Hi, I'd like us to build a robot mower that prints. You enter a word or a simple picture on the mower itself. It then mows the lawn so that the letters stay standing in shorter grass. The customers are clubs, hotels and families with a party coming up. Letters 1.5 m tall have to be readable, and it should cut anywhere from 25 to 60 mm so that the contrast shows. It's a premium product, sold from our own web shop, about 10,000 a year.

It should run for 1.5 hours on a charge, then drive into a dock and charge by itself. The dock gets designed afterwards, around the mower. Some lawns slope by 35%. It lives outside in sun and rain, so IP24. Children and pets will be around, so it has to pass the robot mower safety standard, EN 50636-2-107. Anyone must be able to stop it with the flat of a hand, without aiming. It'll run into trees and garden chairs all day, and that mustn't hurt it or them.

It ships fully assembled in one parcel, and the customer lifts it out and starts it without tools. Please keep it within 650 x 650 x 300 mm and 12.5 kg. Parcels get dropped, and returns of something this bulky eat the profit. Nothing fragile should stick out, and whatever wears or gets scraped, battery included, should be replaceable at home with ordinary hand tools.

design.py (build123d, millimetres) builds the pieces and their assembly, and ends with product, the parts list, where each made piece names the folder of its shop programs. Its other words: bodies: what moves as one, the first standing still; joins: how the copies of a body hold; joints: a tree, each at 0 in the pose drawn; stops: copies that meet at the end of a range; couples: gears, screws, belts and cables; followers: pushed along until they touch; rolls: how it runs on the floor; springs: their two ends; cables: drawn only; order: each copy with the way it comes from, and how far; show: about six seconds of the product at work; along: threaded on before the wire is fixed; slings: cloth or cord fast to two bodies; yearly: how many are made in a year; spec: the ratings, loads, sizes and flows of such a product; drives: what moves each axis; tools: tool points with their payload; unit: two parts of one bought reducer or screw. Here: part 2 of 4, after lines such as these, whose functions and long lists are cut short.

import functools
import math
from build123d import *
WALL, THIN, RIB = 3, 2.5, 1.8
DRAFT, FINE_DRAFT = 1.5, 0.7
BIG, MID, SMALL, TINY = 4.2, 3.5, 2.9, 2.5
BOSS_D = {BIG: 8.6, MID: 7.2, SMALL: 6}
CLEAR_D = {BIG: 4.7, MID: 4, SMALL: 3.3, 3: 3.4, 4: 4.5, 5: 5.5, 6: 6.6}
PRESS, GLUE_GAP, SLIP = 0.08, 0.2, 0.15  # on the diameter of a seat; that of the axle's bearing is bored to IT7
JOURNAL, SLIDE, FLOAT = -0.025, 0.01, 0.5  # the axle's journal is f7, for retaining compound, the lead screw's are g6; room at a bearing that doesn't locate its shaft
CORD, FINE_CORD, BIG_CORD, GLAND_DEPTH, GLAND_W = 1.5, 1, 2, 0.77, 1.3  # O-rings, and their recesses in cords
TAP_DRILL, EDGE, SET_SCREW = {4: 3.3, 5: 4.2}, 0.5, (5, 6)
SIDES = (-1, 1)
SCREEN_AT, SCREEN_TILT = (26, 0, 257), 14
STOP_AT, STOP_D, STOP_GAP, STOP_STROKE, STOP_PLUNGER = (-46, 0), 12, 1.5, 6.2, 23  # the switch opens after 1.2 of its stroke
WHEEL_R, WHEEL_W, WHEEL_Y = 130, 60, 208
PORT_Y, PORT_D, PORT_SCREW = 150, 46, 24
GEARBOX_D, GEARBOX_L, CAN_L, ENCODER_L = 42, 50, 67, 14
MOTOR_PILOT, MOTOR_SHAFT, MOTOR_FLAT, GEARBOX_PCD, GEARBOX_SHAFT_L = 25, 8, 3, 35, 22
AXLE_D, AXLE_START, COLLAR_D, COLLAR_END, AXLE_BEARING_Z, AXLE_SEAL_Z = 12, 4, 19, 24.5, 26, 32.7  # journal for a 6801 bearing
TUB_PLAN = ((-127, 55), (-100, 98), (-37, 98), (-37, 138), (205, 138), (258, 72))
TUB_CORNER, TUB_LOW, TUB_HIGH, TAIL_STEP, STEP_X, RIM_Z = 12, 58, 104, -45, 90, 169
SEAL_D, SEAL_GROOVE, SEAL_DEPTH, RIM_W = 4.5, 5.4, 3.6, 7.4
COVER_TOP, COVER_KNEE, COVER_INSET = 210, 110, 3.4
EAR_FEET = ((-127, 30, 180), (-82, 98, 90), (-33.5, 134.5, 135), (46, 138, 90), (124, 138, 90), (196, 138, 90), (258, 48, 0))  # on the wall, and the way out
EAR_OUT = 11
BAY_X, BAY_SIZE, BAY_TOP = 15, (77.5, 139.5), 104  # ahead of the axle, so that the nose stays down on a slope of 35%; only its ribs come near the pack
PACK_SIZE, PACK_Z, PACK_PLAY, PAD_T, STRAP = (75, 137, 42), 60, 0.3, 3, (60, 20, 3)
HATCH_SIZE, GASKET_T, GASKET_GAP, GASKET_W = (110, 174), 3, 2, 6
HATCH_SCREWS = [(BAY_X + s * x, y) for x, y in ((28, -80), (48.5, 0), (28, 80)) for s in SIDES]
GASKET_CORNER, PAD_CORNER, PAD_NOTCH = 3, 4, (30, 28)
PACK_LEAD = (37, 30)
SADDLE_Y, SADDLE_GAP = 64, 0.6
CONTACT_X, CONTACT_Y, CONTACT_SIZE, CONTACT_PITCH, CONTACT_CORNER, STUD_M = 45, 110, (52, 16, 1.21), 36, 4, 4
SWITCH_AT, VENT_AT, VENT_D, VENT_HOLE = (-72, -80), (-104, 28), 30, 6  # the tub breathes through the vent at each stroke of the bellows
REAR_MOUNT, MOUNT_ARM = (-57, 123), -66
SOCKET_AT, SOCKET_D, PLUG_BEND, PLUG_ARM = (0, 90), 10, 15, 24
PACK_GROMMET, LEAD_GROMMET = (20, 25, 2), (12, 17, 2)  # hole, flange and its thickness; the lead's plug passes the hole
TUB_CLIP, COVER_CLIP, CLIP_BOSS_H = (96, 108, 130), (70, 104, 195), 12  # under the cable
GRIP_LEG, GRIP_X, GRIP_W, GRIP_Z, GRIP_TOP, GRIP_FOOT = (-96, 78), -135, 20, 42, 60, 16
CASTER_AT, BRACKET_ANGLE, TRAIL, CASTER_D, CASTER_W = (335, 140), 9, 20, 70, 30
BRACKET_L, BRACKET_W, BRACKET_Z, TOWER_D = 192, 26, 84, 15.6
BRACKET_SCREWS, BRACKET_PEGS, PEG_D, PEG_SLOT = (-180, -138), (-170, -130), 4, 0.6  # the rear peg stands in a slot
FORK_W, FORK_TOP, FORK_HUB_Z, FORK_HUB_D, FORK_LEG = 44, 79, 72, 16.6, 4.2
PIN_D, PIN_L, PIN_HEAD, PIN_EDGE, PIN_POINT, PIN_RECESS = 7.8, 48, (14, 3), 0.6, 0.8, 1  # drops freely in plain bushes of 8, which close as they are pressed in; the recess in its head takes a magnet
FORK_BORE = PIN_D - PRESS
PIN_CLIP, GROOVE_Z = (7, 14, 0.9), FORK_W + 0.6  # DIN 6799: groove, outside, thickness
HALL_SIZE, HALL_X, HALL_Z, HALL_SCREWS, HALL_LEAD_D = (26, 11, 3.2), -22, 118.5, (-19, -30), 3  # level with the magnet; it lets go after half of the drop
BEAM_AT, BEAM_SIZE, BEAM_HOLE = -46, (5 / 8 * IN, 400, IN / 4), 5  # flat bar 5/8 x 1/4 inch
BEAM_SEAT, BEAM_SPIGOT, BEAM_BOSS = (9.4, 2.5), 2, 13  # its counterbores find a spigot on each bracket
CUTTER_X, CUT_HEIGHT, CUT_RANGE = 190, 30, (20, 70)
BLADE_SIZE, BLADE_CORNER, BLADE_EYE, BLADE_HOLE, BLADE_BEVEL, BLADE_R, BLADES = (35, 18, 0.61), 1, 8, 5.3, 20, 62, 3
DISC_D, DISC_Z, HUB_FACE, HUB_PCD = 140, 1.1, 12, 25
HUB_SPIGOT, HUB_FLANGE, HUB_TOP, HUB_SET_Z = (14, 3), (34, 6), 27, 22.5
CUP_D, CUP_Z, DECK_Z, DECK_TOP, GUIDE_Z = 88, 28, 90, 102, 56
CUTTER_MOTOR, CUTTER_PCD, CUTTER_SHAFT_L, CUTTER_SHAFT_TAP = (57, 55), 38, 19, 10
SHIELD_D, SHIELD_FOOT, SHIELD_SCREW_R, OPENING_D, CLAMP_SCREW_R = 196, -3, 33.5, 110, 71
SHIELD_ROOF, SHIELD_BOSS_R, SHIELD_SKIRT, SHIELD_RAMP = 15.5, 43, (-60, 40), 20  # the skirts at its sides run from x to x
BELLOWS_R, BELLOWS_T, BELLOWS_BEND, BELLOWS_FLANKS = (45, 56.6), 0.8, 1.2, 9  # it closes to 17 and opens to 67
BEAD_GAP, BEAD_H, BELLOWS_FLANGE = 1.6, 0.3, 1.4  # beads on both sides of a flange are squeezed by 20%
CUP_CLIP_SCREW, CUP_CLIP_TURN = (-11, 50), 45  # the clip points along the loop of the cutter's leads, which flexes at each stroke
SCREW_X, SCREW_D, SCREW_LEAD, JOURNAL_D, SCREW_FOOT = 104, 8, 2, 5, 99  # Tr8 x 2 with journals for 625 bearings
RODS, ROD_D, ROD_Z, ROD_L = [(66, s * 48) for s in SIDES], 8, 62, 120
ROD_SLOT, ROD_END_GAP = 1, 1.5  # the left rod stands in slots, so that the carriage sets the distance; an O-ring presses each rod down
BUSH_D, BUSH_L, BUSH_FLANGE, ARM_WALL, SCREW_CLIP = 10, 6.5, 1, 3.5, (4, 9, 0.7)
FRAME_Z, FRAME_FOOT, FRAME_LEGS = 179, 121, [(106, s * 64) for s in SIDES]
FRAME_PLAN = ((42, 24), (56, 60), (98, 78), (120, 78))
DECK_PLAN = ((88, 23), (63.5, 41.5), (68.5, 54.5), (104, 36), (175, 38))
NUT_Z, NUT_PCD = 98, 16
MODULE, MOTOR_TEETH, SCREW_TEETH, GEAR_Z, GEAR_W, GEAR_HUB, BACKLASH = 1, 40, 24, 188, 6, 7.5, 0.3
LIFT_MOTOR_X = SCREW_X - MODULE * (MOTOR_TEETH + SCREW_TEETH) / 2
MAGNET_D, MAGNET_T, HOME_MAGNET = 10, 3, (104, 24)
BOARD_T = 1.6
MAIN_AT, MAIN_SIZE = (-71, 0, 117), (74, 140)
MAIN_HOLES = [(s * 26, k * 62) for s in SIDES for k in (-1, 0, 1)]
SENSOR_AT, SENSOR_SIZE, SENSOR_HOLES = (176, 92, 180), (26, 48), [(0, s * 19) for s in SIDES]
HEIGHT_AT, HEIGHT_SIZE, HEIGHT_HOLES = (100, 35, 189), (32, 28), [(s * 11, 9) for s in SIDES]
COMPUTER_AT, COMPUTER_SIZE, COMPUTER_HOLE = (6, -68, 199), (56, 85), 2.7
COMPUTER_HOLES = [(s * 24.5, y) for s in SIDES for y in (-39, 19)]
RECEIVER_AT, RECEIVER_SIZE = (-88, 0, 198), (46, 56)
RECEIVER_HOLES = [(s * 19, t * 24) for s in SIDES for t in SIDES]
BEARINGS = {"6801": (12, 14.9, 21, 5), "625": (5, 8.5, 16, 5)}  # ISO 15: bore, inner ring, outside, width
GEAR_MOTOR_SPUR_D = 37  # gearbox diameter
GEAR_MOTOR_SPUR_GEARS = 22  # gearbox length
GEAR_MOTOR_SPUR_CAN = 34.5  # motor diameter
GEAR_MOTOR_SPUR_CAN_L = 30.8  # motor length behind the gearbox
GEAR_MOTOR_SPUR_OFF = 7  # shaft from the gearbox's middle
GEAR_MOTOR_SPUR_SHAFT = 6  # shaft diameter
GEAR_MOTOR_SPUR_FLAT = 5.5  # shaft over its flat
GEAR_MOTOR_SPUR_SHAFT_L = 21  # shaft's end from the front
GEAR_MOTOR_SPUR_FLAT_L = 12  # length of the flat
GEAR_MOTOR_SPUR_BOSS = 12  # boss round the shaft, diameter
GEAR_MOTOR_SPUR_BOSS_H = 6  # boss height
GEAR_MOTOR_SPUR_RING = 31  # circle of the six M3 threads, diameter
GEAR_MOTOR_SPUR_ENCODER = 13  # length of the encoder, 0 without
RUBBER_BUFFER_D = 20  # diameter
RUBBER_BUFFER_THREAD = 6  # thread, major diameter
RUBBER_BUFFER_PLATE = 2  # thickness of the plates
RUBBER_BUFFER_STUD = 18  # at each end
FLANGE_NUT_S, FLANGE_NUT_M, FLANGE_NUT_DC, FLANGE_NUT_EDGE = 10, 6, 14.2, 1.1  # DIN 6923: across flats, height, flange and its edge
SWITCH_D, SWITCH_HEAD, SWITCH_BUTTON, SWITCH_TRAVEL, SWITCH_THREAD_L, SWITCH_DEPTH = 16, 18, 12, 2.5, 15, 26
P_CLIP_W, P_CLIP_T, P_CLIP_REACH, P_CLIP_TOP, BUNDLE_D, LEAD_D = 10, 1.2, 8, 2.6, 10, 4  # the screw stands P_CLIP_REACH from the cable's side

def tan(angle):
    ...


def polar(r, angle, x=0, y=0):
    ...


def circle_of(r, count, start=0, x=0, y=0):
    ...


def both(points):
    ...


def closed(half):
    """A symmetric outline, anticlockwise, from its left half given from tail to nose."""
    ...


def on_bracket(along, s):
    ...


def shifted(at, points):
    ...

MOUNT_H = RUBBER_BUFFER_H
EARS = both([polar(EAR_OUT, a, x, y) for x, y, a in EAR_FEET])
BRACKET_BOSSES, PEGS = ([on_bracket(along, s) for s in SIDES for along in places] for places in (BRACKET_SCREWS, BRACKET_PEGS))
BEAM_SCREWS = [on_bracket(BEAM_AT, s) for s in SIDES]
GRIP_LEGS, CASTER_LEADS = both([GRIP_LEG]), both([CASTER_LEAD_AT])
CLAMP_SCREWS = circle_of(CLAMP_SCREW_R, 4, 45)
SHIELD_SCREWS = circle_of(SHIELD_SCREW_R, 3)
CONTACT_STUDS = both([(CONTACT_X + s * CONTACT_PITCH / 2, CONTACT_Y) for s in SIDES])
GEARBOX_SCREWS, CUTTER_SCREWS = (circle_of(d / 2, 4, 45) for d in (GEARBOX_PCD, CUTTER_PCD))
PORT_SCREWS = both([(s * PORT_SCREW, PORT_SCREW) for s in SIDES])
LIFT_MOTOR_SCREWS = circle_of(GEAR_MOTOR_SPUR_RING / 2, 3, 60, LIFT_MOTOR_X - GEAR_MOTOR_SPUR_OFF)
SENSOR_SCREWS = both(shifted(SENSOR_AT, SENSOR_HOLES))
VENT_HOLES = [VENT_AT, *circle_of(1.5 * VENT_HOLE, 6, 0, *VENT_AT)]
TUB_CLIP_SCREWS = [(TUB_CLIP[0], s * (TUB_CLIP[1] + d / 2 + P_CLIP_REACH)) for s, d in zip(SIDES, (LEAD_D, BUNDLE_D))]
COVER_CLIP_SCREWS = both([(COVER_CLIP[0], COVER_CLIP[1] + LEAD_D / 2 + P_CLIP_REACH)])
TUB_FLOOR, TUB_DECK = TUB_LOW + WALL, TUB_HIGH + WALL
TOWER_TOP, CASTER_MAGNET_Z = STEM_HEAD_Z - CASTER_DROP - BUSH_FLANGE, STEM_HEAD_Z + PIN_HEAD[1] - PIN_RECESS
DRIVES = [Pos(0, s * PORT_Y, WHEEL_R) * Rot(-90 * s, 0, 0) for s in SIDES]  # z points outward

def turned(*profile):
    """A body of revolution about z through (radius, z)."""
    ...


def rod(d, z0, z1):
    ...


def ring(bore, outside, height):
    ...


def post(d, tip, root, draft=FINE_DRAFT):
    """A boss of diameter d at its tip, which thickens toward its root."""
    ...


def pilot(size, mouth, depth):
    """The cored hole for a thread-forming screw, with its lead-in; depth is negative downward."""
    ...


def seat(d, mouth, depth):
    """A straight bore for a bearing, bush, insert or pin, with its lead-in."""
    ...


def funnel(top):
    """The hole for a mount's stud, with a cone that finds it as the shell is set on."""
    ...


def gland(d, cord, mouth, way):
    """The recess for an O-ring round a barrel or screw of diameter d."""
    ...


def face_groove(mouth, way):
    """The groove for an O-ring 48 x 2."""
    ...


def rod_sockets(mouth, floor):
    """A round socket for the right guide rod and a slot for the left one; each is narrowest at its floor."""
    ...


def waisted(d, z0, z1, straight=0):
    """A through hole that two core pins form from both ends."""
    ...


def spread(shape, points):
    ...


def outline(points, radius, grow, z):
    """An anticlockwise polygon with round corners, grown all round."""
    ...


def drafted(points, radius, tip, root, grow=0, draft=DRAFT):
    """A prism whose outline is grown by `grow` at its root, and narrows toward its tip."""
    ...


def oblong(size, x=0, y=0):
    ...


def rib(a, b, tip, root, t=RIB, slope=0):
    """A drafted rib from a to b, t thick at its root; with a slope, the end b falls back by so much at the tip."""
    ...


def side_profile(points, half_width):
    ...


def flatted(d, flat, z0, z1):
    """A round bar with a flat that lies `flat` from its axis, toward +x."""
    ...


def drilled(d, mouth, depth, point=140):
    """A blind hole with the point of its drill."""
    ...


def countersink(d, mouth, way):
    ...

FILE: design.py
# Chassis

def tub_form(inset):
    """The tub's outside, or with an inset its room: deep round the wheel motors, shallow in the tail and over the cutter."""
    rear, blend = [p for p in TUB_PLAN if p[0] < STEP_X] + [(STEP_X, TUB_PLAN[3][1])], 4.5 - inset
    blocks = []
    for plan, floor in ((TUB_PLAN, TUB_HIGH), (rear, TUB_LOW)):
        with BuildPart() as block:
            add(drafted(closed(plan), TUB_CORNER, floor + inset, RIM_Z, -inset))
            fillet(block.edges().group_by(Axis.Z)[0], blend)
        blocks.append(block.part)
    with BuildPart() as deep:
        add(blocks[1])
        add(side_profile([(TAIL_STEP + inset + (RIM_Z - z) * tan(DRAFT), z) for z in (RIM_Z + 1, 0)] + [(2 * STEP_X, 0), (2 * STEP_X, RIM_Z + 1)], PORT_Y), mode=Mode.INTERSECT)
    return blocks[0] + deep.part


def bay(grow):
    return drafted(oblong(BAY_SIZE, BAY_X), 3, BAY_TOP + grow, TUB_LOW, grow + 0.5, 1)


def bay_ribs():
    """They centre the pack in the bay, and fall back toward its mouth."""
    (length, width, _), root, tip = PACK_SIZE, BAY_TOP + 1, PACK_Z + 4
    ends = [[(BAY_X + s * (length / 2 + d), t * width / 3) for d in (WALL, PACK_PLAY)] for s in SIDES for t in SIDES]
    ends += [[(BAY_X + t * length / 4, s * (width / 2 + d)) for d in (WALL, PACK_PLAY)] for s in SIDES for t in SIDES]
    return [rib(a, b, tip, root, 2.2) for a, b in ends]


def ear_webs():
    return [rib((x, s * y), (polar(EAR_OUT, a, x, y)[0], s * polar(EAR_OUT, a, x, y)[1]), RIM_Z - 16, RIM_Z - 5) for x, y, a in [(*polar(-2.5 if a % 90 == 0 else -4, a, x, y), a) for x, y, a in EAR_FEET] for s in SIDES]


def clip_seat(cable, screw, top, root):
    """A boss for a cable clip's screw, and a rib under its loop."""
    return [Pos(*screw) * post(BOSS_D[MID], top, root), rib(screw, cable, top, root, 2.2)]


@functools.cache
def make_tub():
    """The sealed chassis, with battery bay, motor ports, cutter opening and a groove for the cord seal."""
    plan, bearing = closed(TUB_PLAN), BEARINGS["625"]
    wall_y = TUB_PLAN[3][1] - (RIM_Z - WHEEL_R) * tan(DRAFT)
    inward = wall_y - 2 - PORT_Y
    lowest = CUT_RANGE[0] + GUIDE_Z - 1
    with BuildPart() as room:
        add(tub_form(WALL))
        add(bay(WALL), mode=Mode.SUBTRACT)
        add([
            *spread(post(BOSS_D[MID], TUB_LOW + 13, TUB_LOW), HATCH_SCREWS),
            *spread(post(BOSS_D[SMALL], MAIN_AT[2], BAY_TOP), shifted(MAIN_AT, MAIN_HOLES)),
            *spread(post(BOSS_D[BIG], TUB_HIGH + 17, TUB_HIGH), BRACKET_BOSSES + GRIP_LEGS),
            *spread(post(BOSS_D[BIG] + 2, FRAME_FOOT, TUB_HIGH), FRAME_LEGS),
            *spread(post(BOSS_D[MID], TUB_HIGH + 13, TUB_HIGH), shifted((CUTTER_X, 0), CLAMP_SCREWS)),
            *spread(post(ROD_D + 6.4, lowest, TUB_LOW), RODS),
            *[part for cable, screw in zip(both([TUB_CLIP[:2]]), TUB_CLIP_SCREWS) for part in clip_seat(cable, screw, TUB_CLIP[2], TUB_HIGH)],
            *[rib((x, y), polar(GRIP_W, a, x, y), TUB_HIGH + 15, TUB_HIGH, 2.2) for x, y in GRIP_LEGS for a in (180, math.copysign(90, y))],
        ], mode=Mode.SUBTRACT)
        for s in SIDES:
            saddle = rib((-16, s * SADDLE_Y), (16, s * SADDLE_Y), WHEEL_R - 14, BAY_TOP, 2.4)  # catches the wheel motor in a knock
            add(saddle - DRIVES[1] * rod(GEARBOX_D + 2 * SADDLE_GAP, -2 * PORT_Y, 0), mode=Mode.SUBTRACT)
            webs = [rib(p, (p[0], s * (wall_y - 1.5)), TUB_HIGH + 15, TUB_HIGH, 2.2) for p in BRACKET_BOSSES + FRAME_LEGS if p[1] * s > 0]
            add([*webs, rib((FRAME_LEGS[1][0], s * FRAME_LEGS[1][1]), on_bracket(BRACKET_SCREWS[0], s), TUB_HIGH + 11, TUB_HIGH, 2.2), rib(*[on_bracket(a, s) for a in BRACKET_SCREWS], TUB_HIGH + 13, TUB_HIGH, 2.2)], mode=Mode.SUBTRACT)
    with BuildPart() as tub:
        add(tub_form(0))
        add(drafted(plan, TUB_CORNER, RIM_Z - SEAL_DEPTH - WALL, RIM_Z, RIM_W))  # rim
        add(spread(post(BOSS_D[BIG], RIM_Z - 17, RIM_Z), EARS) + ear_webs())
        for s in SIDES:
            x, y = REAR_MOUNT
            add(drafted(oblong((30, 33), x + 2, s * (y - 3.5)), 6, RIM_Z - WALL, RIM_Z))  # shelf of a rear mount
            add([rib((x - 9, s * (TUB_PLAN[2][1] - 2)), (x - 9, s * (y + 10)), RIM_Z - 26, RIM_Z - 2, 2.4, 33), rib((TUB_PLAN[2][0] + 2, s * (y + 9)), (x - 10, s * (y + 9)), RIM_Z - 26, RIM_Z - 2, 2.4, 28)])
        for drive in DRIVES:
            add([drive * part for part in (post(PORT_D + 8.4, 0, inward), *spread(post(BOSS_D[BIG], 0, inward), PORT_SCREWS), *[rib((x * 0.7, y * 0.7), (x, y), -1, inward, 2.2) for x, y in PORT_SCREWS])])
        add([Pos(SCREW_X, 0) * post(bearing[2] + 5, SCREW_FOOT - 4, TUB_HIGH + 1), *spread(post(PEG_D, TUB_HIGH - THIN, TUB_HIGH), PEGS)])
        add(room.part, mode=Mode.SUBTRACT)
        add(bay(0) - bay_ribs(), mode=Mode.SUBTRACT)
        add(drafted(plan, TUB_CORNER, RIM_Z - SEAL_DEPTH, RIM_Z, SEAL_GROOVE + 0.1) - drafted(plan, TUB_CORNER, RIM_Z + 1, RIM_Z - SEAL_DEPTH - 1, 0.1), mode=Mode.SUBTRACT)  # groove of the cord seal
        add([
            *[drive * part for drive in DRIVES for part in (post(PORT_D - 0.2, -20, 0.1), *spread(pilot(BIG, 0, -13), PORT_SCREWS))],  # motor ports
            *spread(pilot(BIG, RIM_Z, -15), EARS),  # cover
            *spread(pilot(MID, TUB_LOW, 11), HATCH_SCREWS),
            *spread(pilot(SMALL, MAIN_AT[2], -10), shifted(MAIN_AT, MAIN_HOLES)),
            *spread(pilot(BIG, TUB_HIGH, 14.5), BRACKET_BOSSES + GRIP_LEGS),
            *spread(pilot(BIG, FRAME_FOOT, -14.5), FRAME_LEGS),
            *spread(pilot(MID, TUB_HIGH, 11), shifted((CUTTER_X, 0), CLAMP_SCREWS)),
            *spread(pilot(MID, TUB_CLIP[2], TUB_DECK - TUB_CLIP[2]), TUB_CLIP_SCREWS),
            rod_sockets(lowest, ROD_Z),
            *spread(funnel(RIM_Z), both([REAR_MOUNT])),
            *spread(rod(LEAD_GROMMET[0], TUB_HIGH, TUB_DECK), CASTER_LEADS),
            *spread(rod(CLEAR_D[STUD_M], TUB_LOW, TUB_FLOOR) + gland(STUD_M, CORD, TUB_LOW, 1), CONTACT_STUDS),
            Pos(SCREW_X, 0) * (seat(bearing[2] - PRESS, TUB_DECK, SCREW_FOOT - TUB_DECK) + rod(13, SCREW_FOOT - 1.5, TUB_HIGH)),  # 625 bearing
            Pos(CUTTER_X, 0) * rod(OPENING_D, TUB_HIGH, TUB_DECK),
            Pos(*SWITCH_AT) * rod(SWITCH_D + 0.2, TUB_HIGH, TUB_DECK),
            *spread(rod(VENT_HOLE, TUB_HIGH, TUB_DECK), VENT_HOLES),  # air and sound pass the mesh
            Pos(*PACK_LEAD) * rod(PACK_GROMMET[0], BAY_TOP - 1, BAY_TOP + WALL + 1),
        ], mode=Mode.SUBTRACT)
    return tub.part


def make_grip():
    """A bowed trough, round underneath, on two hollow legs that take its screws."""
    with BuildLine(Plane.XY) as bow:
        ThreePointArc(GRIP_LEGS[0], (GRIP_X, 0), GRIP_LEGS[1])
    forms = []
    for inset in (0, WALL):
        with BuildPart() as form:
            with BuildSketch(Plane.XY.offset(GRIP_TOP)):
                SlotArc(bow.edge(), GRIP_W - 2 * inset)
            extrude(amount=GRIP_TOP - GRIP_Z - inset, dir=(0, 0, -1), taper=DRAFT)
            fillet(form.edges().group_by(Axis.Z)[0], 6 - inset)
        forms.append(form.part)
    legs = spread(post(GRIP_FOOT, TUB_HIGH, GRIP_Z + WALL, DRAFT), GRIP_LEGS)
    with BuildPart() as grip:
        add(forms[0])
        add(forms[1], mode=Mode.SUBTRACT)
        add([leg - Pos(0, 0, GRIP_TOP) * rod(1000, -GRIP_TOP, 0) + (leg & forms[1]) for leg in legs])
        add(spread(post(GRIP_FOOT - 2 * WALL, TUB_HIGH - WALL, GRIP_Z, DRAFT) + rod(CLEAR_D[BIG], GRIP_TOP, TUB_HIGH), GRIP_LEGS), mode=Mode.SUBTRACT)
        add(Pos(GRIP_X, 0) * rod(4, GRIP_Z, GRIP_Z + WALL), mode=Mode.SUBTRACT)  # drain
    return grip.part


def make_cord_seal():
    path = outline(closed(TUB_PLAN), TUB_CORNER, SEAL_GROOVE / 2, RIM_Z - SEAL_DEPTH + SEAL_D / 2).wire()
    with BuildPart() as seal:
        with BuildSketch(Plane(path @ 0, z_dir=path % 0)):
            Circle(SEAL_D / 2)
        sweep(path=path)
    return seal.part


def cover_z(x):
    return COVER_TOP - max(x - COVER_KNEE, 0) * tan(SCREEN_TILT)


def cover_form(inset):
    front = TUB_PLAN[-1][0] + 20
    with BuildPart() as form:
        add(drafted(closed(TUB_PLAN), TUB_CORNER, COVER_TOP + 5, RIM_Z - 20, 20 * tan(DRAFT) - COVER_INSET - inset))
        with BuildSketch(Plane.XZ) as side:
            Polygon((-front, 0), (front, 0), (front, cover_z(front) - inset), (COVER_KNEE, COVER_TOP - inset), (-front, COVER_TOP - inset), align=None)
            fillet(side.vertices().group_by(Axis.Y)[-1].sort_by(Axis.X)[-1], 40)
        extrude(amount=PORT_Y, both=True, mode=Mode.INTERSECT)
        fillet([e for e in form.edges() if min(v.Z for v in e.vertices()) > RIM_Z - 5], 4 - inset)
    return form.part


@functools.cache
def make_cover():
    """The tub's lid; computer, receiver and sensor boards hang under it."""
    plan = closed(TUB_PLAN)
    with BuildPart() as room:
        add(cover_form(THIN))
        add([
            *spread(post(BOSS_D[SMALL], COMPUTER_AT[2], COVER_TOP), shifted(COMPUTER_AT, COMPUTER_HOLES)),
            *spread(post(BOSS_D[SMALL], RECEIVER_AT[2], COVER_TOP), shifted(RECEIVER_AT, RECEIVER_HOLES)),
            *spread(post(BOSS_D[SMALL], SENSOR_AT[2], COVER_TOP), SENSOR_SCREWS),
            Pos(LIFT_MOTOR_X, 0) * (post(12, GEAR_Z + GEAR_HUB + 1, COVER_TOP) - post(8, COVER_TOP, GEAR_Z)),  # keeps the motor gear on its shaft
            *[part for cable, screw in zip(both([COVER_CLIP[:2]]), COVER_CLIP_SCREWS) for part in clip_seat(cable, screw, COVER_CLIP[2], COVER_TOP)],
            *[rib((x, -w), (x, w), COVER_TOP - 9, COVER_TOP) for x, w in ((-28, TUB_PLAN[3][1] - 4), (42, TUB_PLAN[3][1] - 4))],
        ], mode=Mode.SUBTRACT)
    with BuildPart() as cover:
        add(cover_form(0))
        split(bisect_by=Plane.XY.offset(RIM_Z + 1))
        add([drafted(plan, TUB_CORNER, RIM_Z + THIN, RIM_Z, RIM_W), drafted(plan, TUB_CORNER, RIM_Z - 3, RIM_Z, -COVER_INSET)])  # flange and spigot
        add(spread(post(11, RIM_Z + THIN, RIM_Z, DRAFT), EARS))
        add(room.part, mode=Mode.SUBTRACT)
        add([
            *spread(rod(CLEAR_D[BIG], RIM_Z, RIM_Z + THIN), EARS),
            *spread(pilot(TINY, COMPUTER_AT[2], COVER_TOP - 2 - COMPUTER_AT[2]), shifted(COMPUTER_AT, COMPUTER_HOLES)),
            *spread(pilot(TINY, RECEIVER_AT[2], COVER_TOP - 2 - RECEIVER_AT[2]), shifted(RECEIVER_AT, RECEIVER_HOLES)),
            *spread(pilot(SMALL, SENSOR_AT[2], cover_z(SENSOR_AT[0]) - THIN - SENSOR_AT[2]), SENSOR_SCREWS),
            *spread(pilot(MID, COVER_CLIP[2], COVER_TOP - THIN - COVER_CLIP[2]), COVER_CLIP_SCREWS),
            Pos(*STOP_AT) * (rod(STOP_D + 0.3, COVER_TOP - THIN, COVER_TOP) + gland(STOP_D, CORD, COVER_TOP - THIN, 1)),
            Pos(*SOCKET_AT) * rod(SOCKET_D + 0.2, COVER_TOP - THIN, COVER_TOP),
        ], mode=Mode.SUBTRACT)
    return cover.part


HATCH_Z = TUB_LOW - GASKET_GAP


def make_hatch():
    """Closes the battery bay; the pack lies on its ribs, and its bosses limit the gasket's squeeze."""
    inside = (BAY_SIZE[0] - 1, BAY_SIZE[1] - 1)
    with BuildPart() as hatch:
        add(drafted(oblong(HATCH_SIZE, BAY_X), 12, HATCH_Z - WALL, HATCH_Z))
        add(drafted(oblong(inside, BAY_X), 3, PACK_Z, HATCH_Z) - drafted(oblong(inside, BAY_X), 3, HATCH_Z, PACK_Z + 1, -RIB))
        add([rib((BAY_X - inside[0] / 2 + 1, y), (BAY_X + inside[0] / 2 - 1, y), PACK_Z, HATCH_Z) for y in (-44, -15, 15, 44)])
        add(spread(post(7, TUB_LOW, HATCH_Z, DRAFT), HATCH_SCREWS))
        add(spread(post(CLEAR_D[MID], TUB_LOW + 0.1, HATCH_Z - WALL), HATCH_SCREWS), mode=Mode.SUBTRACT)
    return hatch.part


GASKET_INSIDE = (BAY_SIZE[0] - 0.6, BAY_SIZE[1] - 0.6)


def make_hatch_gasket():
    with BuildPart() as gasket:
        with BuildSketch():
            RectangleRounded(GASKET_INSIDE[0] + 2 * GASKET_W, GASKET_INSIDE[1] + 2 * GASKET_W, GASKET_CORNER + GASKET_W)
            RectangleRounded(*GASKET_INSIDE, GASKET_CORNER, mode=Mode.SUBTRACT)
        extrude(amount=GASKET_T)
    return gasket.part


def pad_corners():
    """The pad covers the pack but for a notch round its lead."""
    a, b, c, d = oblong(PACK_SIZE)
    notch = [(b[0] - x * PAD_NOTCH[0], PACK_LEAD[1] + s * PAD_NOTCH[1] / 2) for x, s in ((0, -1), (1, -1), (1, 1), (0, 1))]
    return [a, b, *notch, c, d]


def make_battery_pad():
    with BuildPart() as pad:
        with BuildSketch() as sketch:
            Polygon(*pad_corners(), align=None)
            fillet(sketch.vertices(), PAD_CORNER)
        extrude(amount=PAD_T)
    return pad.part


def make_charging_contact():
    with BuildPart() as contact:
        with BuildSketch():
            RectangleRounded(*CONTACT_SIZE[:2], CONTACT_CORNER)
            with GridLocations(CONTACT_PITCH, 0, 2, 1):
                Circle(STUD_M / 2, mode=Mode.SUBTRACT)  # for clinch studs
        extrude(amount=CONTACT_SIZE[2])
    return contact.part


# Casters

def make_caster_bracket():
    """A ribbed channel from the tub to a tower with two plain bushes; it also carries a mount of the shell, the front beam and the caster's Hall switch."""
    plan = closed(((-BRACKET_L, BRACKET_W / 2), (-36, BRACKET_W / 2), (3, TOWER_D / 2 - 1)))
    posts = [(x, 0) for x in HALL_SCREWS]
    with BuildPart() as bracket:
        add(drafted(plan, 6, TUB_HIGH, BRACKET_Z, 0, 1))
        fillet(bracket.edges().group_by(Axis.Z)[-1], 2)
        add(drafted(plan, 6, TUB_HIGH - WALL, BRACKET_Z, -WALL, 1) - post(TOWER_D + 1, BRACKET_Z, TUB_HIGH), mode=Mode.SUBTRACT)
        add([post(TOWER_D, TOWER_TOP, BRACKET_Z, 1), *spread(post(BOSS_D[SMALL], HALL_Z, TUB_HIGH), posts), rib(*posts, HALL_Z - 2, TUB_HIGH)])
        add([rib((x, 1.5 - BRACKET_W / 2), (x, BRACKET_W / 2 - 1.5), BRACKET_Z + 3, TUB_HIGH - 1) for x in (-159, -116, -88, BEAM_AT)])
        with Locations((BEAM_AT, 0)):
            add([post(BOSS_D[BIG], TUB_HIGH + BEAM_SPIGOT, TUB_HIGH), post(BOSS_D[BIG], TUB_HIGH - BEAM_BOSS, TUB_HIGH - WALL)])
        chamfer(bracket.edges(Select.LAST).group_by(Axis.Z)[-1], EDGE)
        for mouth, way in ((BRACKET_Z, 1), (TOWER_TOP, -1)):
            add(seat(BUSH_D - PRESS, mouth, way * (BUSH_L + 0.3)) + post(BUSH_D - PRESS, mouth + way * BUSH_L / 2, mouth), mode=Mode.SUBTRACT)  # drafted over its outer half
        add(waisted(PIN_D + 0.7, BRACKET_Z + 1, TOWER_TOP - 1), mode=Mode.SUBTRACT)
        add([
            Pos(MOUNT_ARM, 0) * funnel(TUB_HIGH),
            Pos(BEAM_AT, 0) * pilot(BIG, TUB_HIGH + BEAM_SPIGOT, -BEAM_BOSS),
            *[Pos(x, 0) * rod(CLEAR_D[BIG], TUB_HIGH - WALL, TUB_HIGH) for x in BRACKET_SCREWS],
            Pos(BRACKET_PEGS[1], 0) * seat(PEG_D + SLIP, TUB_HIGH, -WALL),
            *spread(pilot(SMALL, HALL_Z, TUB_HIGH - HALL_Z), posts),
        ], mode=Mode.SUBTRACT)
        with BuildSketch(Plane.XY.offset(TUB_HIGH - WALL)):
            with Locations((BRACKET_PEGS[0], 0)):
                SlotCenterToCenter(PEG_SLOT, PEG_D + SLIP)
        extrude(amount=WALL, taper=-FINE_DRAFT, mode=Mode.SUBTRACT)
        chamfer(bracket.edges(Select.LAST).group_by(Axis.Z)[-1], 0.4)
    return bracket.part


def make_front_beam():
    """Ties the caster brackets together; its weight keeps the casters loaded on a slope."""
    with BuildPart() as beam:
        Box(*BEAM_SIZE, align=(Align.CENTER, Align.CENTER, Align.MIN))
        with Locations(*[(0, y) for _, y in BEAM_SCREWS]):
            add([rod(BEAM_HOLE, 0, BEAM_SIZE[2]), drilled(BEAM_SEAT[0], 0, BEAM_SEAT[1], 118)], mode=Mode.SUBTRACT)
    return beam.part


def make_caster_fork():
    """Two trailing legs under a bridge, with a hub for the swivel pin."""
    axle, half, top = CASTER_D / 2, FORK_W / 2, BRACKET_Z - BUSH_FLANGE
    lean = (FORK_TOP - axle) * tan(FINE_DRAFT)
    with BuildPart() as fork:
        with BuildSketch(Plane.XZ) as side:
            Polygon((-TRAIL - 9, axle - 9), (-TRAIL + 6, axle - 9), (14, FORK_TOP - 8), (14.3, FORK_TOP - THIN), (14.3, FORK_TOP), (-TRAIL - 11, FORK_TOP), align=None)
            fillet(side.vertices().group_by(Axis.Y)[0], 6)
        extrude(amount=FORK_W, both=True)
        with BuildSketch(Plane.YZ):
            Polygon((-half - lean, FORK_TOP), (-half + lean, 2 * axle - FORK_TOP), (half - lean, 2 * axle - FORK_TOP), (half + lean, FORK_TOP), align=None)
            Polygon((FORK_LEG - half - lean, FORK_TOP - 4), (FORK_LEG - half - 2.6 * lean, 0), (half + 2.6 * lean - FORK_LEG, 0), (half + lean - FORK_LEG, FORK_TOP - 4), align=None, mode=Mode.SUBTRACT)
        extrude(amount=FORK_W, both=True, mode=Mode.INTERSECT)
        add(turned((0, FORK_HUB_Z), (FORK_HUB_D / 2 - 0.2, FORK_HUB_Z), (FORK_HUB_D / 2, FORK_TOP), (FORK_HUB_D / 2 - 0.2, top), (0, top)))
        add([seat(FORK_BORE, top, FORK_HUB_Z - top), Pos(-TRAIL, 0, axle) * Rot(90, 0, 0) * rod(FORK_BORE, -FORK_W, FORK_W)], mode=Mode.SUBTRACT)
    return fork.part


def make_caster_wheel():
    r, half, hub, bore = CASTER_D / 2, CASTER_W / 2, FORK_W / 2 - FORK_LEG, PIN_D / 2 + 0.15
    with BuildPart() as wheel:
        with BuildSketch(Plane.XZ):
            with BuildLine():
                ThreePointArc((r - 2, -half), (r, 0), (r - 2, half))
                for s in SIDES:
                    Polyline([(a, s * z) for a, z in ((r - 2, half), (r - 3.8, half), (r - 4.1, 1.5), (bore + 3.2, 1.5), (bore + 2.9, hub), (bore + 0.65, hub), (bore + 0.25, hub - 0.5), (bore, 7), (bore, 0))])
            make_face()
        revolve(axis=Axis.Z)
        add([rib(polar(bore + 2, a), polar(r - 3, a), s * (half - 4), 0) for a in range(0, 360, 60) for s in SIDES])
    return wheel.part


def clip_groove(clip, z):
    groove, outside, t = clip
    return ring(groove, outside, t + 0.05).moved(Pos(0, 0, z))


def pin_profile():
    """From the recess in the head to the point."""
    r, recess, (head, high) = PIN_D / 2, (MAGNET_D + GLUE_GAP) / 2, PIN_HEAD
    return [
        (0, PIN_RECESS - high), (recess, PIN_RECESS - high), (recess + 0.1, -high), (head / 2 - PIN_EDGE, -high), (head / 2, PIN_EDGE - high), (head / 2, 0),
        (r, 0), (r, PIN_L - PIN_POINT), (r - PIN_POINT, PIN_L), (0, PIN_L)]


def make_caster_pin():
    """The wheel's axle, and head up the stem of the swivel, where its head ends the drop."""
    with BuildPart() as pin:
        add(turned(*pin_profile()))
        add(clip_groove(PIN_CLIP, GROOVE_Z), mode=Mode.SUBTRACT)
    return pin.part


# Cutter and lift

def from_cutter(points):
    return [(x - CUTTER_X, y) for x, y in points]


NUT_SCREWS = both([(SCREW_X, NUT_PCD / 2)])


def make_carriage():
    """The cup of the cutter motor, with the arm that slides on the rods."""
    plan = from_cutter([(x, -y) for x, y in DECK_PLAN] + list(DECK_PLAN[::-1]))
    rods, nut = from_cutter(RODS), (SCREW_X - CUTTER_X, 0)
    with BuildPart() as carriage:
        add(drafted(plan, 0, DECK_Z, DECK_TOP))
        add(drafted(plan, 0, DECK_Z + WALL, DECK_TOP, -ARM_WALL), mode=Mode.SUBTRACT)
        add([rib((nut[0] + 5, s * 3), (-CUP_D / 2 + 10, s * 22), DECK_TOP - 1, DECK_Z + 1, 2.2) for s in SIDES])
        add([Pos(*nut) * post(15, NUT_Z, DECK_Z + 1), *spread(post(BOSS_D[SMALL], NUT_Z, DECK_Z + 1), from_cutter(NUT_SCREWS))])
        add([Pos(*from_cutter([HOME_MAGNET])[0]) * post(MAGNET_D + 4, DECK_TOP, DECK_Z + 1), *spread(post(15.6, GUIDE_Z, DECK_TOP), rods)])
        add([drafted(oblong((28, 20), CUP_CLIP_SCREW[0] - 8, CUP_CLIP_SCREW[1] - 4), 3, DECK_TOP - WALL, DECK_TOP), Pos(*CUP_CLIP_SCREW) * post(BOSS_D[MID], DECK_TOP - CLIP_BOSS_H, DECK_TOP)])  # carries the cable clip
        add(post(CUP_D - 2 * (DECK_TOP - CUP_Z) * tan(1), CUP_Z, DECK_TOP, 1))
        add(post(CUP_D - 2 * THIN - 2 * (DECK_TOP - CUP_Z - WALL) * tan(1), CUP_Z + WALL, DECK_TOP, 1), mode=Mode.SUBTRACT)
        add(spread(post(BOSS_D[MID], CUP_Z + 13, CUP_Z + 1), SHIELD_SCREWS))
        add([
            *spread(seat(BUSH_D + GLUE_GAP, GUIDE_Z, BUSH_L + 0.3) + seat(BUSH_D + GLUE_GAP, DECK_TOP, -BUSH_L - 0.3) + waisted(ROD_D + 0.7, GUIDE_Z + 1, DECK_TOP - 1), rods),
            Pos(*nut) * (post(10.8, DECK_Z - 0.1, NUT_Z) + post(23, NUT_Z, DECK_TOP)),  # the Tr8 nut has room to find its place on the screw
            *spread(pilot(SMALL, NUT_Z, -6.8), from_cutter(NUT_SCREWS)),
            Pos(*from_cutter([HOME_MAGNET])[0]) * (seat(MAGNET_D + GLUE_GAP, DECK_TOP, -MAGNET_T) + post(8.4, DECK_Z + WALL, DECK_TOP - 1)),
            *spread(pilot(MID, CUP_Z, 11), SHIELD_SCREWS),
            Pos(*CUP_CLIP_SCREW) * pilot(MID, DECK_TOP, 1.5 - CLIP_BOSS_H),
            *spread(rod(CLEAR_D[4], CUP_Z, CUP_Z + WALL), CUTTER_SCREWS),
            face_groove(CUP_Z + WALL, -1),
            seat(MOTOR_PILOT + 0.1, CUP_Z + WALL, -WALL),  # pilot of the cutter motor
        ], mode=Mode.SUBTRACT)
    return carriage.part


FRAME_TOP = FRAME_Z + WALL
TOP_BEARING_Z, SCREW_GROOVE_Z = FRAME_Z - 3, GEAR_Z + GEAR_HUB + 0.3


def make_lift_frame():
    """A bridge over the lift: it holds the rods' tops, the screw's upper bearing, the motor and the height board."""
    plan, bearing = closed(FRAME_PLAN), BEARINGS["625"]
    highest = CUT_RANGE[1] + DECK_TOP + 1
    with BuildPart() as frame:
        add(drafted(plan, 8, FRAME_Z - 5, FRAME_TOP))
        add(drafted(plan, 8, FRAME_Z, FRAME_Z - 5, -THIN), mode=Mode.SUBTRACT)
        add([*spread(post(17, FRAME_FOOT, FRAME_Z, DRAFT), FRAME_LEGS), *spread(post(ROD_D + 6.4, highest, FRAME_Z), RODS), Pos(SCREW_X, 0) * post(bearing[2] + 5.6, TOP_BEARING_Z, FRAME_Z)])
        add([*spread(post(ROD_D + 6, FRAME_TOP + 3.5, FRAME_TOP, DRAFT), RODS), Pos(SCREW_X, 0) * post(bearing[2] + 5, FRAME_TOP + 1.5, FRAME_TOP, DRAFT)])
        add(spread(post(BOSS_D[SMALL], HEIGHT_AT[2], FRAME_TOP), shifted(HEIGHT_AT, HEIGHT_HOLES)))
        add([
            *spread(post(12, FRAME_FOOT + WALL, FRAME_TOP, DRAFT) + rod(CLEAR_D[BIG], FRAME_FOOT, FRAME_Z), FRAME_LEGS),
            rod_sockets(highest, ROD_Z + ROD_L + ROD_END_GAP),
            Pos(SCREW_X, 0) * (seat(bearing[2] - PRESS, TOP_BEARING_Z, bearing[3]) + rod(13, FRAME_Z, FRAME_TOP + 2)),  # 625 bearing
            Pos(LIFT_MOTOR_X, 0) * rod(12.3, FRAME_Z, FRAME_TOP),
            *spread(rod(CLEAR_D[3], FRAME_Z, FRAME_TOP), LIFT_MOTOR_SCREWS),
            *spread(pilot(SMALL, HEIGHT_AT[2], -8.5), shifted(HEIGHT_AT, HEIGHT_HOLES)),
        ], mode=Mode.SUBTRACT)
    return frame.part

def spur_gear(teeth, bore, flat, phase):
    """An involute gear of 20 degrees with a cored web and a flatted bore."""
    pitch = MODULE * teeth / 2
    base, tip, root = pitch * math.cos(math.radians(20)), pitch + MODULE, pitch - 1.25 * MODULE

    def half_angle(r):
        roll = math.acos(min(base / r, 1))
        return math.degrees((math.pi * MODULE / 2 - BACKLASH / 2) / (2 * pitch) + tan(20) - math.radians(20) - math.tan(roll) + roll)

    start = max(base, root)
    with BuildPart() as gear:
        with BuildSketch():
            with BuildLine():
                for k in range(teeth):
                    a = phase + 360 * k / teeth
                    for s in SIDES:
                        ThreePointArc(*[polar(r, a + s * half_angle(r)) for r in (start, pitch, tip)])
                        if start > root:
                            Line(polar(root, a + s * half_angle(start)), polar(start, a + s * half_angle(start)))
                    Line(polar(tip, a - half_angle(tip)), polar(tip, a + half_angle(tip)))
                    Line(polar(root, a + half_angle(start)), polar(root, a + 360 / teeth - half_angle(start)))
            make_face()
        extrude(amount=GEAR_W)
        add(turned((bore / 2 + 2.6, THIN), (root - 2.6, THIN), (root - 2.5, GEAR_W), (bore / 2 + 2.5, GEAR_W)), mode=Mode.SUBTRACT)
        add(post(bore + 4.8, GEAR_HUB, GEAR_W, 1))
        add([flatted(bore - PRESS, flat - PRESS / 2, 0, GEAR_HUB), seat(bore - PRESS, 0, 0.5) & flatted(bore + 2, flat - PRESS / 2, 0, 1)], mode=Mode.SUBTRACT)  # it stands on the end of the flat
    return gear.part


def make_motor_gear():
    return spur_gear(MOTOR_TEETH, 6, 2.5, 0)


def make_screw_gear():
    return spur_gear(SCREW_TEETH, JOURNAL_D - SLIDE, 2, 180 / SCREW_TEETH)


SHIELD_TOP = CUP_Z - BEAD_GAP
CLAMP_TOP = TUB_HIGH - BEAD_GAP
BELLOWS_LOW, BELLOWS_HIGH = (z + (BEAD_GAP - BELLOWS_FLANGE) / 2 for z in (SHIELD_TOP, CLAMP_TOP - CUT_HEIGHT))


def make_bellows():
    """Folds between the tub and the cutter's cup. Its foot steps down round the shield's boss, where the folds stack up at the top of the lift."""
    flange, foot, sleeve, edge = BELLOWS_FLANGE, SHIELD_SCREW_R + 4.2, SHIELD_BOSS_R + 0.7, OPENING_D / 2 + 8.5
    low, high = BELLOWS_LOW + flange / 2, BELLOWS_HIGH + flange / 2
    crests = [(BELLOWS_R[k % 2], SHIELD_ROOF + (high - SHIELD_ROOF) * k / BELLOWS_FLANKS) for k in range(1, BELLOWS_FLANKS + 1)]
    with BuildPart() as bellows:
        with BuildSketch(Plane.XZ):
            with BuildLine():
                FilletPolyline((foot + 2, low), (sleeve, low), (sleeve, SHIELD_ROOF), *crests, (edge - 2, high), radius=BELLOWS_BEND)
                offset(amount=BELLOWS_T / 2)
            make_face()
            for inner, outer, bead, z in ((foot, sleeve - BELLOWS_BEND, foot + 2.5, low), (BELLOWS_R[1] + 1, edge, edge - 3, high)):
                with Locations((inner, z)):
                    Rectangle(outer - inner, flange, align=(Align.MIN, Align.CENTER))
                Polygon(*[(bead + s * w, z + s * h) for s in SIDES for w, h in ((0.8, flange / 2), (0.3, flange / 2 + BEAD_H), (-0.3, flange / 2 + BEAD_H), (-0.8, flange / 2))], align=None)
        revolve(axis=Axis.Z)
    return bellows.part


def make_bellows_ring():
    r = OPENING_D / 2 + 3
    with BuildPart() as ring:
        add(turned((r, CLAMP_TOP), (r + 7.5, CLAMP_TOP), (r + 7.5, CLAMP_TOP - THIN), (r + 2.6, CLAMP_TOP - THIN), (r + 2.45, CLAMP_TOP - 10), (r + 0.2, CLAMP_TOP - 10)))
        add(spread(post(14, CLAMP_TOP - THIN, CLAMP_TOP, DRAFT) + post(7.5, TUB_HIGH, CLAMP_TOP, DRAFT), CLAMP_SCREWS))
        add(spread(post(CLEAR_D[MID], TUB_HIGH + 0.1, CLAMP_TOP - THIN), CLAMP_SCREWS), mode=Mode.SUBTRACT)
    return ring.part


def under_shield():
    """All that lies under the shield's lower edge: it is open ahead and astern, and ramps down to a skirt at each side."""
    (rear, front), eaves = SHIELD_SKIRT, SHIELD_ROOF - WALL
    edge = [(-SHIELD_D, eaves), (rear - SHIELD_RAMP, eaves), (rear, SHIELD_FOOT), (front, SHIELD_FOOT), (front + SHIELD_RAMP, eaves), (SHIELD_D, eaves)]
    return side_profile([*edge, (SHIELD_D, -SHIELD_D), (-SHIELD_D, -SHIELD_D)], SHIELD_D)


def make_shield():
    """The guard over the blades, which the grass enters standing; it also clamps the foot of the bellows."""
    r, top, roof, boss = SHIELD_D / 2, SHIELD_TOP, SHIELD_ROOF, SHIELD_BOSS_R
    with BuildPart() as shield:
        add(turned(
            (23.5, top), (boss - 0.2, top), (boss, roof), (r - 3.5, roof), (r - 1.2, roof - 2), (r, SHIELD_FOOT), (r - 2.5, SHIELD_FOOT), (r - 3.9, roof - 4.5), (r - 5.4, roof - WALL),
            (boss - WALL + 0.2, roof - WALL), (boss - WALL, top - WALL), (25.6, top - WALL), (25.4, 14), (23.75, 14)))
        add(under_shield(), mode=Mode.SUBTRACT)
        add(spread(post(7, CUP_Z, top, DRAFT), SHIELD_SCREWS))
        add(spread(post(CLEAR_D[MID], top - WALL - 0.1, CUP_Z), SHIELD_SCREWS), mode=Mode.SUBTRACT)
    return shield.part


HUB_SEAT, HUB_SCREWS = CUP_Z + WALL - CUTTER_SHAFT_L, circle_of(HUB_PCD / 2, 3, 60)
BLADE_ANGLES = [360 * k / BLADES for k in range(BLADES)]
BLADE_PIVOTS = circle_of(BLADE_R, BLADES)


def hub_profile():
    """From below: spigot for the disc, flange, boss for the set screw."""
    spigot, flange, boss = HUB_SPIGOT[0] / 2, HUB_FLANGE[0] / 2, COLLAR_D / 2
    low, high = HUB_FACE - HUB_SPIGOT[1], HUB_FACE + HUB_FLANGE[1]
    return [
        (spigot - EDGE, low), (spigot, low + EDGE), (spigot, HUB_FACE), (flange - EDGE, HUB_FACE), (flange, HUB_FACE + EDGE),
        (flange, high - EDGE), (flange - EDGE, high), (boss, high), (boss, HUB_TOP - EDGE), (boss - EDGE, HUB_TOP)]


def make_cutter_hub():
    """A screw draws the floor of its bore against the end of the motor's shaft; the set screw on the flat carries the torque."""
    low = HUB_FACE - HUB_SPIGOT[1]
    with BuildPart() as hub:
        add(turned((0, low), *hub_profile(), (0, HUB_TOP)))
        add([rod(MOTOR_SHAFT, HUB_SEAT, HUB_TOP), countersink(MOTOR_SHAFT, HUB_TOP, -1), rod(CLEAR_D[4], low, HUB_SEAT), countersink(4, low, 1)], mode=Mode.SUBTRACT)
        add([*spread(rod(4, HUB_FACE, HUB_FACE + HUB_FLANGE[1]), HUB_SCREWS), Pos(0, 0, HUB_SET_Z) * Rot(0, 90, 0) * rod(SET_SCREW[0], 0, COLLAR_D)], mode=Mode.SUBTRACT)
    return hub.part


def make_cutter_disc():
    """Carries the blades; its ring runs inside the shield's as a labyrinth."""
    r, bore, under = DISC_D / 2, HUB_SPIGOT[0] / 2 + 0.1, HUB_FACE - WALL
    with BuildPart() as disc:
        add(turned(
            (bore, under), (29, under), (39, DISC_Z), (r - 0.2, DISC_Z), (r, DISC_Z + WALL), (r - 0.15, 8), (r - 2, 8), (r - 2.15, DISC_Z + WALL), (40, DISC_Z + WALL), (30, HUB_FACE),
            (21.6, HUB_FACE), (21.4, 21), (19.7, 21), (19.5, HUB_FACE), (bore + 0.5, HUB_FACE), (bore, HUB_FACE - 0.5)))
        add([*spread(post(10, 10.5, DISC_Z + 1), BLADE_PIVOTS), *[rib(polar(34, a), polar(r - 1, a), 7.5, DISC_Z + WALL - 0.5) for a in BLADE_ANGLES]])
        add(turned((0, under), (29, under), (39, DISC_Z), (0, DISC_Z)), mode=Mode.SUBTRACT)
        add([*spread(rod(5, DISC_Z, DISC_Z + 7.2), BLADE_PIVOTS), *spread(rod(CLEAR_D[4], under, HUB_FACE), HUB_SCREWS)], mode=Mode.SUBTRACT)
    return disc.part


def make_blade():
    """Ground along both edges, so that it cuts either way round."""
    length, width, t = BLADE_SIZE
    bevel = t / tan(BLADE_BEVEL)
    with BuildPart() as blade:
        with BuildSketch(Plane.YZ.offset(-BLADE_EYE)):
            Polygon((-width / 2, 0), (width / 2, 0), (width / 2 - bevel, t), (bevel - width / 2, t), align=None)
        extrude(amount=length)
        with BuildSketch():
            with Locations((length / 2 - BLADE_EYE, 0)):
                RectangleRounded(length, width, BLADE_CORNER)
            Circle(BLADE_HOLE / 2, mode=Mode.SUBTRACT)
        extrude(amount=t, mode=Mode.INTERSECT)
    return blade.part


# Boards

BOARD_CORNER, BOARD_HOLE = 3, 3.2


def bare_board(size, holes, hole=BOARD_HOLE):
    with BuildPart() as board:
        with BuildSketch():
            RectangleRounded(*size, BOARD_CORNER)
            with Locations(*holes):
                Circle(hole / 2, mode=Mode.SUBTRACT)
        extrude(amount=BOARD_T)
    return board.part


def make_main_board():
    return bare_board(MAIN_SIZE, MAIN_HOLES)


def make_sensor_board():
    return bare_board(SENSOR_SIZE, SENSOR_HOLES)


def make_height_board():
    return bare_board(HEIGHT_SIZE, HEIGHT_HOLES)


# Bought units

ON = (Align.CENTER, Align.CENTER, Align.MIN)


def make_computer():
    """Single-board computer in the Raspberry Pi format: 85 x 56, with holes of 2.7 on 58 x 49."""
    with BuildPart() as unit:
        add(bare_board(COMPUTER_SIZE, COMPUTER_HOLES, COMPUTER_HOLE))
        for x, y, size in ((-16, 33, (14, 18, 14)), (0, 33, (14, 18, 14)), (18, 33, (16, 20, 13)), (0, -10, (16, 16, 6)), (24.5, -10, (5, 46, 8)), (-23, -12, (8, 14, 5))):
            with Locations((x, y, BOARD_T)):
                Box(*size, align=ON)
    return unit.part


def make_receiver():
    """Satellite receiver, with its patch antenna on the back."""
    with BuildPart() as unit:
        add(bare_board(RECEIVER_SIZE, RECEIVER_HOLES))
        for y, z, size in ((0, -6, (35, 35, 6)), (-4, BOARD_T, (17, 22, 2.5)), (20, BOARD_T, (12, 6, 6))):
            with Locations((0, y, z)):
                Box(*size, align=ON)
    return unit.part


def make_battery():
    with BuildPart() as pack:
        Box(*PACK_SIZE, align=ON)
        fillet(pack.edges().filter_by(Axis.X), 9)
        fillet(pack.faces().filter_by(Axis.X).edges(), 3)
        length, width, sag = STRAP
        outer, inner = ([(s * (length / 2 - x), z) for s in SIDES for x, z in ((t * 2.5, 0), (8, t - sag))[::-s]] for t in (0, 0.8))
        add(side_profile(outer + inner[::-1], width / 2))  # pull strap
    return pack.part


def make_wheel_motor():
    end = -GEARBOX_L - CAN_L
    with BuildPart() as motor:
        add([rod(GEARBOX_D, -GEARBOX_L, 0), rod(GEARBOX_D - 0.2, end, -GEARBOX_L), rod(GEARBOX_D - 4, end - ENCODER_L, end), rod(MOTOR_PILOT, 0, 2.5)])
        with Locations((-8, 0, end - ENCODER_L - 4.5)):
            Box(5, 15, 5, align=ON)  # six-way socket
        add([*spread(rod(4, -8, 0), GEARBOX_SCREWS), rod(MOTOR_SHAFT + 0.1, -8, 3)], mode=Mode.SUBTRACT)
    return motor.part


def make_wheel_motor_shaft():
    with BuildPart() as shaft:
        add([rod(MOTOR_SHAFT, -8, 6), flatted(MOTOR_SHAFT, MOTOR_FLAT, 6, GEARBOX_SHAFT_L)])
    return shaft.part


def make_cutter_motor():
    d, length = CUTTER_MOTOR
    with BuildPart() as motor:
        add([rod(d, -10, 0), rod(d - 1, 12 - length, -10), rod(d, -length, 12 - length), rod(MOTOR_PILOT, 0, 2)])
        chamfer(motor.edges().sort_by(Axis.Z)[0], 2)
        add([*spread(rod(4, -8, 0), CUTTER_SCREWS), rod(MOTOR_SHAFT + 0.1, -30, 3)], mode=Mode.SUBTRACT)
    return motor.part


def make_cutter_rotor():
    with BuildPart() as shaft:
        add(rod(MOTOR_SHAFT, -30, CUTTER_SHAFT_L))
        chamfer(shaft.edges().sort_by(Axis.Z)[-1], 0.7)
        add([rod(MOTOR_SHAFT, -30, 4) + flatted(MOTOR_SHAFT, MOTOR_FLAT, 4, CUTTER_SHAFT_L)], mode=Mode.INTERSECT)
        add(rod(4, CUTTER_SHAFT_L - CUTTER_SHAFT_TAP, CUTTER_SHAFT_L), mode=Mode.SUBTRACT)
    return shaft.part


def make_gear_motor_spur_motor():
    end = -GEAR_MOTOR_SPUR_GEARS - GEAR_MOTOR_SPUR_CAN_L
    top = Align.CENTER, Align.CENTER, Align.MAX
    with BuildPart() as motor:
        with Locations((0, -GEAR_MOTOR_SPUR_OFF, 0)):
            Cylinder(GEAR_MOTOR_SPUR_D / 2, 3, align=top)  # front plate
            Cylinder(GEAR_MOTOR_SPUR_D / 2 - 0.3, GEAR_MOTOR_SPUR_GEARS, align=top)
            with Locations((0, 0, 1 - GEAR_MOTOR_SPUR_GEARS)):
                Cylinder(GEAR_MOTOR_SPUR_D / 2, 1, align=top)
            with Locations((0, 0, -GEAR_MOTOR_SPUR_GEARS)):
                Cylinder(GEAR_MOTOR_SPUR_CAN / 2, GEAR_MOTOR_SPUR_CAN_L, align=top)
            with PolarLocations(GEAR_MOTOR_SPUR_RING / 2, 6, 30):
                Cylinder(1.5, 6, mode=Mode.SUBTRACT)
        fillet(motor.edges().filter_by(GeomType.CIRCLE).group_by(Axis.Z)[0], 2)
        Cylinder(GEAR_MOTOR_SPUR_BOSS / 2, GEAR_MOTOR_SPUR_BOSS_H, align=(Align.CENTER, Align.CENTER, Align.MIN))
        Cylinder(GEAR_MOTOR_SPUR_SHAFT / 2 + 0.03, 2 * GEAR_MOTOR_SPUR_BOSS_H, mode=Mode.SUBTRACT)
        with Locations((0, -GEAR_MOTOR_SPUR_OFF, end)):
            Cylinder(5, 2.5, align=top)  # rear bearing
        with Locations((-11, -GEAR_MOTOR_SPUR_OFF, end), (11, -GEAR_MOTOR_SPUR_OFF, end)):
            Box(0.5, 3, 6, align=top)  # terminals
        if GEAR_MOTOR_SPUR_ENCODER:
            with Locations((0, -GEAR_MOTOR_SPUR_OFF, end - 2.5)):
                Cylinder(GEAR_MOTOR_SPUR_CAN / 2 - 1, 1.6, align=top)  # its board, on the rear bearing and terminals
                Cylinder(7, GEAR_MOTOR_SPUR_ENCODER - 2.5, align=top)  # magnet on the motor's rear shaft
                with Locations((0, -11, 0)):
                    Box(15, 6, 7, align=top)  # plug for six wires
    return motor.part


def make_gear_motor_spur_shaft():
    with BuildPart() as shaft:
        with Locations((0, 0, -GEAR_MOTOR_SPUR_BOSS_H + 0.1)):
            Cylinder(GEAR_MOTOR_SPUR_SHAFT / 2, GEAR_MOTOR_SPUR_SHAFT_L + GEAR_MOTOR_SPUR_BOSS_H - 0.1, align=(Align.CENTER, Align.CENTER, Align.MIN))
        chamfer(shaft.edges().group_by(Axis.Z)[-1], 0.5)
        with Locations((0, GEAR_MOTOR_SPUR_FLAT - GEAR_MOTOR_SPUR_SHAFT / 2, GEAR_MOTOR_SPUR_SHAFT_L - GEAR_MOTOR_SPUR_FLAT_L)):
            Box(GEAR_MOTOR_SPUR_SHAFT, GEAR_MOTOR_SPUR_SHAFT, GEAR_MOTOR_SPUR_FLAT_L, align=(Align.CENTER, Align.MIN, Align.MIN), mode=Mode.SUBTRACT)
    return shaft.part


def make_lead_screw():
    with BuildPart() as screw:
        add([rod(JOURNAL_D - SLIDE, SCREW_FOOT, GEAR_Z), rod(SCREW_D, SCREW_FOOT + BEARINGS["625"][3], TOP_BEARING_Z - FLOAT), flatted(JOURNAL_D - SLIDE, 2, GEAR_Z, SCREW_GROOVE_Z + 2.5)])
        chamfer(screw.edges().group_by(Axis.Z)[0] + screw.edges().group_by(Axis.Z)[-1], 0.3)
        add(clip_groove(SCREW_CLIP, SCREW_GROOVE_Z), mode=Mode.SUBTRACT)
    return screw.part


def make_lead_nut():
    with BuildPart() as nut:
        add([rod(10.2, -10, 5), rod(22, 0, 3.5)])
        add([rod(SCREW_D + 0.1, -10, 5), *spread(rod(3.5, 0, 3.5), circle_of(NUT_PCD / 2, 4))], mode=Mode.SUBTRACT)
    return nut.part


def make_guide_rod():
    with BuildPart() as bar:
        add(rod(ROD_D, 0, ROD_L))
        chamfer(bar.edges().filter_by(GeomType.CIRCLE), 0.5)
    return bar.part


def make_guide_bush():
    return turned((ROD_D / 2 + 0.03, BUSH_FLANGE), (7.5, BUSH_FLANGE), (7.5, 0), (BUSH_D / 2, 0), (BUSH_D / 2, 0.8 - BUSH_L), (BUSH_D / 2 - 0.45, -BUSH_L), (ROD_D / 2 + 0.03, -BUSH_L))


def make_lip_seal():
    """Type AS, with sealing lip, garter spring and dust lip; the side toward the air lies on z = 0."""
    lip = (AXLE_D + JOURNAL) / 2
    return turned(
        (7.5, 0), (10.65, 0), (11, 0.7), (11, 6.3), (10.65, 7), (9.8, 7), (9.6, 6.65), (9.6, 2), (8.1, 2), (7.75, 2.9), (8.1, 3.9), (8.85, 4.6), (8.5, 5.6), (8.5, 6.2), (8.1, 6.65), (7.6, 6.65),
        (lip, 5), (7.45, 2), (7.5, 1.3), (lip, 0.7), (lip, 0.3), (7.5, 0.15))


def make_o_ring(bore, cord):
    with BuildPart() as seal:
        Torus((bore + cord) / 2, cord / 2)
    return seal.part


def make_grommet(hole, flange, t, panel, bore):
    """The panel's outer face lies on z = 0."""
    with BuildPart() as grommet:
        add([rod(flange, 0, t), rod(flange, -panel - t, -panel)])
        fillet(grommet.edges().filter_by(GeomType.CIRCLE), 0.4 * t)
        add(rod(hole, -panel, 0))
        add(rod(bore, -panel - t, t), mode=Mode.SUBTRACT)
    return grommet.part


def make_lead_grommet(panel, bore):
    """Moulded on its lead; its cone snaps through the panel, whose outer face lies on z = 0."""
    (hole, flange, t), barb = LEAD_GROMMET, 0.8
    return turned(
        (bore / 2, t), (flange / 2 - EDGE, t), (flange / 2, t - EDGE), (flange / 2, 0), (hole / 2, 0),
        (hole / 2, -panel), (hole / 2 + barb, -panel), (hole / 2 - barb, -panel - t), (bore / 2, -panel - t))


def make_cable_clip(d):
    """The cable runs along y over x = 0, the screw stands at +x."""
    t, screw = P_CLIP_T, d / 2 + P_CLIP_REACH
    r, bend, middle, upper = (d + t) / 2, 1 + t / 2, d / 2 + t, P_CLIP_TOP - t / 2
    fall = math.degrees(math.asin((middle - upper - bend) / (r + bend)))
    knee, end = polar(r + bend, fall)[0], screw + 5
    with BuildPart() as clip:
        with BuildLine(Plane.XZ) as path:
            Line((end, t / 2), (0, t / 2))
            CenterArc((0, middle), r, -90, -270 - fall)
            CenterArc((knee, upper + bend), bend, 180 - fall, 90 + fall)
            Line((knee, upper), (end, upper))
        with BuildSketch(Plane(origin=(end, 0, t / 2), x_dir=(0, 1, 0), z_dir=(-1, 0, 0))):
            Rectangle(P_CLIP_W, t)
        sweep(path=path.line)
        add(Pos(screw, 0) * rod(4.4, 0, P_CLIP_TOP), mode=Mode.SUBTRACT)
        fillet(clip.edges().filter_by(Axis.Z).group_by(Axis.X)[-1], 0.4 * P_CLIP_W)
    return clip.part


def make_mount_plate():
    """A plate of a rubber mount on z = 0, with its stud toward -z."""
    with BuildPart() as plate:
        add([rod(RUBBER_BUFFER_D - 0.6, 0, RUBBER_BUFFER_PLATE), rod(RUBBER_BUFFER_THREAD, -RUBBER_BUFFER_STUD, 0)])
        chamfer(plate.faces().sort_by(Axis.Z)[0].edges(), 0.12 * RUBBER_BUFFER_THREAD)
    return plate.part


def make_mount_rubber():
    return rod(RUBBER_BUFFER_D, RUBBER_BUFFER_PLATE, MOUNT_H - RUBBER_BUFFER_PLATE)


def make_mount_top_plate():
    with BuildPart() as plate:
        with Locations(Location((0, 0, MOUNT_H), (180, 0, 0))):
            add(make_mount_plate())
    return plate.part


def make_mount_nut():
    with BuildPart() as nut:
        add(hexagon(FLANGE_NUT_S, 0, FLANGE_NUT_M))
        add(turned((0, 0), (FLANGE_NUT_DC / 2, 0), (FLANGE_NUT_DC / 2, FLANGE_NUT_EDGE), (FLANGE_NUT_S / 2 - 0.5, 2 * FLANGE_NUT_EDGE), (0, 2 * FLANGE_NUT_EDGE)))
        add(rod(RUBBER_BUFFER_THREAD, 0, FLANGE_NUT_M), mode=Mode.SUBTRACT)
    return nut.part


def make_caster_switch():
    """A flat, potted Hall switch; it senses at its front end, and its lead leaves at the rear."""
    with BuildPart() as switch:
        with BuildSketch():
            with Locations((HALL_X, 0)):
                RectangleRounded(*HALL_SIZE[:2], 1.5)
            with Locations(*[(x, 0) for x in HALL_SCREWS]):
                Circle(CLEAR_D[SMALL] / 2, mode=Mode.SUBTRACT)
        extrude(amount=HALL_SIZE[2])
    return switch.part


def make_main_switch():
    with BuildPart() as body:
        add(rod(SWITCH_HEAD, 0, 2))
        chamfer(body.edges().sort_by(Axis.Z)[-1], 0.8)
        add([rod(SWITCH_D, -SWITCH_THREAD_L, 0), rod(SWITCH_D - 2, -SWITCH_DEPTH, 0)])
        with Locations(*[(k * SWITCH_D / 4, 0, -SWITCH_DEPTH - 7) for k in (-1, 0, 1)]):
            Box(0.5, 2.8, 7, align=ON)
        add(rod(SWITCH_BUTTON + 0.2, -0.6 - SWITCH_TRAVEL, 2), mode=Mode.SUBTRACT)
    return body.part
